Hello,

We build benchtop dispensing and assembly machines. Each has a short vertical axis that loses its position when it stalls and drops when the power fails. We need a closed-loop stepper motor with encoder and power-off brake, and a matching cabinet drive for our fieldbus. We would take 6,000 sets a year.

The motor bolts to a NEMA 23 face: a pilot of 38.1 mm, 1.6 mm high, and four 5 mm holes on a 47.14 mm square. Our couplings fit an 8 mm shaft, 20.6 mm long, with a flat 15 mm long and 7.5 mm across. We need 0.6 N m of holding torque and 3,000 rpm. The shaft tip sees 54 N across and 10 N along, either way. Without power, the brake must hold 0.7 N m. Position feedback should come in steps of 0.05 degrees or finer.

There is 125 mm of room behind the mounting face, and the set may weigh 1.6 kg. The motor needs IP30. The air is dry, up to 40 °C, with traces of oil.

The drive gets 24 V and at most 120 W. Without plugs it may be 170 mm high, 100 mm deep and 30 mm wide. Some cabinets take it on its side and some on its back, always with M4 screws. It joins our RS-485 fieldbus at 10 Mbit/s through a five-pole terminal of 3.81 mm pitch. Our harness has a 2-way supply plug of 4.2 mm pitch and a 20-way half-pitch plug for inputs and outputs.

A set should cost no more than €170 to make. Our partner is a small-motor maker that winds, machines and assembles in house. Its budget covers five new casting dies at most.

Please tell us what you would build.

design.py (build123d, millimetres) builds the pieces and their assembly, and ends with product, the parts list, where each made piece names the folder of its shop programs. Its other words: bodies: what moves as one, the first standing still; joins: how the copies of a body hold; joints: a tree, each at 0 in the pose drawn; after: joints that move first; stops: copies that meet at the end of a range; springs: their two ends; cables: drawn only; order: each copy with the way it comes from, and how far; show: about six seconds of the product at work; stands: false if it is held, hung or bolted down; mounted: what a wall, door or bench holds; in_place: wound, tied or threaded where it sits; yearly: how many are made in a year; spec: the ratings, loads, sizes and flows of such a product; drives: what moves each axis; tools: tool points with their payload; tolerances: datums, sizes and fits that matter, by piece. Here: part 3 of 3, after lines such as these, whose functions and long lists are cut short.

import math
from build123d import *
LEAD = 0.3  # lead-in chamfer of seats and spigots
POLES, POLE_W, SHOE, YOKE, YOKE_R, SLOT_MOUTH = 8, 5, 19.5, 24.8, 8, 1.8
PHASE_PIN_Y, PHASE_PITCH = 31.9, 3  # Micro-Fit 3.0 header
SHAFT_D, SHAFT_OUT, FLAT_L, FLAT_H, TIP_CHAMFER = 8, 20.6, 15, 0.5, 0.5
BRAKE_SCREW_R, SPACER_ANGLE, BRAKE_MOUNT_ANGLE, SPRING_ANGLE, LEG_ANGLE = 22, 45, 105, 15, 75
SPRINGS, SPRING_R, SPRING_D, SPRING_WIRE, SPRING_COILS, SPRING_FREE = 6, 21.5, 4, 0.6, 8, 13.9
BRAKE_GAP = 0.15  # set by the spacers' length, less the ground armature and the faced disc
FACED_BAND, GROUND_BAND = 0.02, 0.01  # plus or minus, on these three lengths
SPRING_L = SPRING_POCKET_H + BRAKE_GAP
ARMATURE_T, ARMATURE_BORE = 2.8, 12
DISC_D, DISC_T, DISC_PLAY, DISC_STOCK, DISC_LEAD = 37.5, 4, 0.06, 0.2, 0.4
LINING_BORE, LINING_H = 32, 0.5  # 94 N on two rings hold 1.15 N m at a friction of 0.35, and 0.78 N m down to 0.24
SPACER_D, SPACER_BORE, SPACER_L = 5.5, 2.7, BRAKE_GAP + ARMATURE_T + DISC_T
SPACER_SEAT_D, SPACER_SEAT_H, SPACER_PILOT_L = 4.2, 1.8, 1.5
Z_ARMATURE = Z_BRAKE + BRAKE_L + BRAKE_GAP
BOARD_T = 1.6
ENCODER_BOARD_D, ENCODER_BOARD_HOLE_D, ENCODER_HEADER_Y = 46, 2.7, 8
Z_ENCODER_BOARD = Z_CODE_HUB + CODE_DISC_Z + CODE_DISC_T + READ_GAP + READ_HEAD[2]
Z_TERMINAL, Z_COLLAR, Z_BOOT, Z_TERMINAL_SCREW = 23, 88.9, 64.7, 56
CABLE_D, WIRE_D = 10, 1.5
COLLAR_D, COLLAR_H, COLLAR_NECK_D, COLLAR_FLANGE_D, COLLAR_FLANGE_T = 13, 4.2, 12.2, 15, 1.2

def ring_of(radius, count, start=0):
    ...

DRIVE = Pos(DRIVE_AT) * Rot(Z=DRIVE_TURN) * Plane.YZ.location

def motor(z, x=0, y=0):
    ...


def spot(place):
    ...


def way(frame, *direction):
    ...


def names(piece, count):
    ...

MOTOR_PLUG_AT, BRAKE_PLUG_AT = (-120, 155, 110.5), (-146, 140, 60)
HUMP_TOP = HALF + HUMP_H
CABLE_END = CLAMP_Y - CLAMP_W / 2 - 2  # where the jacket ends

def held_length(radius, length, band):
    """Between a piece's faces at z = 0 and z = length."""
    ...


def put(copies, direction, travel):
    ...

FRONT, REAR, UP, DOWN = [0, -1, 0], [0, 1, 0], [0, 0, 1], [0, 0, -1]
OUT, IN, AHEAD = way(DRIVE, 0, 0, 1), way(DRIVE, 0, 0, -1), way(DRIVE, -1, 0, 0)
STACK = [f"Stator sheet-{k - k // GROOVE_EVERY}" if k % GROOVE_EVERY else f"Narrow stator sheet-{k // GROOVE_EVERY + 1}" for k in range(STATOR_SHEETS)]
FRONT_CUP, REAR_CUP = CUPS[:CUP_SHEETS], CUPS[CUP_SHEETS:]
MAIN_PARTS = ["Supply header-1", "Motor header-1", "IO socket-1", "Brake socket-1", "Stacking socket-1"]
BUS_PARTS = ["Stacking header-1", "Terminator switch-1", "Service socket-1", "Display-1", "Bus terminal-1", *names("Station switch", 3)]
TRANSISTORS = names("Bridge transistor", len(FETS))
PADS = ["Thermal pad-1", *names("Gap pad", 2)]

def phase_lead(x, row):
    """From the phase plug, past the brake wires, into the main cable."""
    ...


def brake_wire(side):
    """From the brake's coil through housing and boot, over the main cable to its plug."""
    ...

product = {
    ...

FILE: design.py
    "joints": [
        {"name": "brake", "type": "slide", "on": "frame", "moves": "armature", "at": spot(motor(Z_ARMATURE)), "axis": FRONT, "range": [0, BRAKE_GAP]},
        {"name": "shaft", "type": "hinge", "on": "frame", "moves": "rotor", "at": spot(motor(0)), "axis": REAR, "after": {"brake": BRAKE_GAP}},
    ],
    "stops": [
        {"joint": "brake", "at": 0, "between": ["Armature-1", "Friction disc-1"]},
        {"joint": "brake", "at": BRAKE_GAP, "between": ["Armature-1", "Brake body-1"]},
    ],
    "springs": [
        {"copy": copy, "from": ["frame", spot(motor(Z_ARMATURE - SPRING_L, x, y))], "to": ["armature", spot(motor(Z_ARMATURE, x, y))]}
        for copy, (x, y) in zip(names("Brake spring", SPRINGS), ring_of(SPRING_R, SPRINGS, SPRING_ANGLE))
    ],
    "drives": [
        {"joint": "shaft", "by": ["Coil-1", "Ring magnet-1"], "rated": 0.6, "peak": 0.6, "speed": 18000, "brake": True},
    ],
    "tools": [{"on": "Shaft-1", "at": spot(motor(-SHAFT_OUT)), "payload_kg": 5.5}],
    # Supply: 24 V, 5 A from the cabinet at the supply header, through a 7 A fuse.
    # Rails of the main board: 55 V 2 A (boost stage), 12 V 0.3 A (gate drivers, brake), 5 V 0.5 A (encoder, bus board), 3.3 V 0.3 A (logic).
    # Motor: two H-bridges, 3.5 A a phase; motor header pins 6, 7 and 13, 14; main cable; four phase leads of AWG 22; winding board.
    # A shunt before the bridges shuts them down at 12 A. Above 62 V a chopper puts 43 ohm on the rail: 89 W in a stop, 18 W for good.
    # Encoder: 5 V 50 mA on pins 8 and 1, three pairs on pins 2 to 4 and 9 to 11 to the line receiver; main cable; encoder lead.
    # Brake: pulled in with 24 V 0.275 A, held with 11.5 V; both leads are switched and watched, the feed is short-proof; brake socket, plus on pin 1; two brake wires.
    # Fieldbus: bus terminal, isolated transceiver, a gate array as the link controller (HDLC frames, NRZI, 10 Mbit/s), and a microcontroller.
    # A TVS array at the bus terminal and one at the service socket clamp each RS-485 pair to its own ground.
    # Emergency stop, limits and home: optocouplers at the IO socket. An open stop circuit shuts the gate drivers down and drops the brake.
    "cables": [
        {"d": CABLE_D, "finish": "black rubber", "through": [
            ["frame", spot(motor(Z_COLLAR, 0, CABLE_END)), UP], ["frame", spot(motor(Z_COLLAR, 0, HUMP_TOP + COLLAR_H)), UP],
            ["frame", [0, 122, 108], [0, 1, 0.05]], ["frame", [-33, 155, 109.5], [-1, 0, 0]], ["frame", list(MOTOR_PLUG_AT), [-1, 0, 0]]]},
        *[phase_lead(side * PHASE_PITCH / 2, row) for side in (-1, 1) for row in (0, 1)],
        {"d": 3, "finish": "grey plastic", "through": [
            ["frame", spot(motor(Z_ENCODER_BOARD + BOARD_T + 2.1, 0, ENCODER_HEADER_Y + 6.8)), UP],
            ["frame", spot(motor(Z_ENCODER_BOARD + BOARD_T + 2.1, 0, ENCODER_BOARD_D / 2 - 2.5)), UP], ["frame", spot(motor(Z_COLLAR + 2.5, 0, CABLE_END)), UP]]},
        brake_wire(-1),
        brake_wire(1),
    ],
    "order": [
        *[{"group": name, "steps": [{"put": cup[:1]}, *[put(copy, REAR, 5) for copy in cup[1:]]]} for name, cup in (("front cup", FRONT_CUP), ("rear cup", REAR_CUP))],
        {"group": "rotor", "steps": [
            {"put": ["Shaft-1"]},
            *[put(copy, REAR, 85) for copy in ("@front cup", "Ring magnet-1", "@rear cup")],
            put(["Bearing inner ring-1", "Bearing outer ring-1"], FRONT, 35),
            put(["Bearing inner ring-2", "Bearing outer ring-2"], REAR, 65)]},
        {"group": "stator", "steps": [
            {"put": STACK[:1]},
            *[put(copy, REAR, 5) for copy in STACK[1:]],
            put("Slot insulator-1", FRONT, 12),
            put("Slot insulator-2", REAR, 12),
            {"put": names("Coil", POLES), "in_place": "wound"},
            put("Winding board-1", REAR, 6),
            put("Phase header-1", REAR, 6)]},
        {"group": "brake magnet", "steps": [{"put": ["Brake body-1"]}, put("Brake coil-1", REAR, 15), put("Lead sleeve-1", REAR, 15)]},
        {"group": "encoder base", "steps": [{"put": ["Encoder base-1"]}, put(names("Encoder dowel", 2), REAR, 8)]},
        {"group": "code wheel", "steps": [{"put": ["Code hub-1"]}, put("Code disc-1", REAR, 5)]},
        {"group": "encoder board", "steps": [{"put": ["Encoder board-1"]}, put("Read head-1", FRONT, 5), put("Encoder header-1", REAR, 5)]},
        {"group": "terminal cover", "steps": [{"put": ["Terminal cover-1"]}, put("Brake boot-1", DOWN, 30), put("Brake wire tie-1", DOWN, 20)]},
        {"group": "main board", "steps": [{"put": ["Main board-1"]}, put(TRANSISTORS, IN, 5), put([*MAIN_PARTS, "IO socket insert-1"], OUT, 15)]},
        {"group": "bus board", "steps": [{"put": ["Bus board-1"]}, put(BUS_PARTS, IN, 15)]},
        {"group": "drive", "steps": [
            {"put": ["Base plate-1"]},
            put(names("Standoff", 8), IN, 10),
            put(PADS, OUT, 25),
            put("@main board", OUT, 25),
            put([*names("Board screw", 4), *names("Bus spacer", 4)], OUT, 22),
            put("@bus board", OUT, 20),
            put(names("Board screw", 8)[4:], OUT, 12),
            {"put": ["Drive cover-1"], "path": [way(DRIVE, -5.7, 0, 0), way(DRIVE, 0, 0, 24)]},
            put(names("Case screw", 4), IN, 15),
            put("Label-1", OUT, 5),
            put("Display window-1", AHEAD, 5)]},
        {"put": ["Front bell-1"]},
        put("Wave washer-1", REAR, 15),
        put("Bearing shim-1", REAR, 15),
        put("@rotor", REAR, 35),
        put("@stator", REAR, 90),
        put("Rear bell-1", REAR, 70),
        put(names("Tie screw", 4), FRONT, 40),
        put("@brake magnet", REAR, 52),
        put(names("Brake mounting screw", 3), REAR, 32),
        put(names("Brake spring", SPRINGS), REAR, 15),
        put(names("Brake spacer", 3), REAR, 10),
        put("Armature-1", REAR, 36),
        # the hub centres the disc before the springs clamp it; it is pushed home and locked last
        put("Brake hub-1", REAR, 32),
        put("Friction disc-1", REAR, 32),
        put("Brake plate-1", REAR, 28),
        put(names("Brake plate screw", 3), REAR, 18),
        put("Hub set screw-1", [-1, 0, 0], 25),
        put("Hub set screw-2", UP, 25),
        put("Brake housing-1", REAR, 52),
        put(names("Housing screw", 4), REAR, 42),
        put("@encoder base", REAR, 26),
        # the shaft's output tip stands on the anvil and a sleeve pushes the inner ring, so that no force passes through a bearing's balls
        put(["Encoder bearing inner ring-1", "Encoder bearing outer ring-1"], REAR, 18),
        put(names("Encoder base screw", 3), REAR, 30),
        put("@code wheel", REAR, 12),
        put("Code hub set screw-1", [-1, 0, 0], 25),
        put("@encoder board", REAR, 10),
        put(names("Encoder board screw", 3), REAR, 10),
        put("Encoder plug-1", UP, 12),
        put("Phase plug-1", REAR, 10),
        put("Rear cover-1", REAR, 30),
        put(names("Rear cover screw", 4), REAR, 42),
        put("Cable collar-1", FRONT, 10),
        put("Cable clamp-1", FRONT, 15),
        put(names("Cable clamp screw", 2), FRONT, 15),
        {"put": ["@terminal cover"], "path": [[0, -8, 0], [0, 0, 25]]},
        put(names("Terminal cover screw", 2), UP, 25),
        put(["Motor plug-1", "Brake plug-1"], [-1, 0, 0], 20),
        put("@drive", [-1, 0, 0], 40),
    ],
    "show": [
        {"move": {"brake": BRAKE_GAP}, "seconds": 0.4},
        {"move": {"shaft": 720}, "seconds": 2.4},
        {"move": {"shaft": 630}, "seconds": 0.6},
        {"move": {"shaft": 540}, "seconds": 0.6},
        {"move": {"shaft": 0}, "seconds": 1.6},
        {"move": {"brake": 0}, "seconds": 0.4},
    ],
    "tolerances": {
        "Brake spacer": held_length((SPACER_SEAT_D + SPACER_D - 2 * LEAD) / 4, SPACER_L, FACED_BAND),
        "Friction disc": held_length((LINING_BORE + DISC_D) / 4, DISC_T, FACED_BAND),
        "Armature": held_length(LINING_BORE / 2, ARMATURE_T, GROUND_BAND),
    },
    "stands": False,
    "mounted": ["Front bell-1", "Base plate-1"],
    "spec": {
        "grams": 1450,  # motor 1150, drive 300
        "volts": 24, "watts": 120,
        "ip": 30,  # the motor's; the drive is an open cabinet device
        "mates": [["Front bell-1", "NEMA 23"]],
        "loads": [{"on": "Shaft-1", "newtons": 54, "way": [0, 0, -1], "at": spot(motor(-SHAFT_OUT))}, {"joint": "shaft", "newton_metres": 0.6}],
    },
}
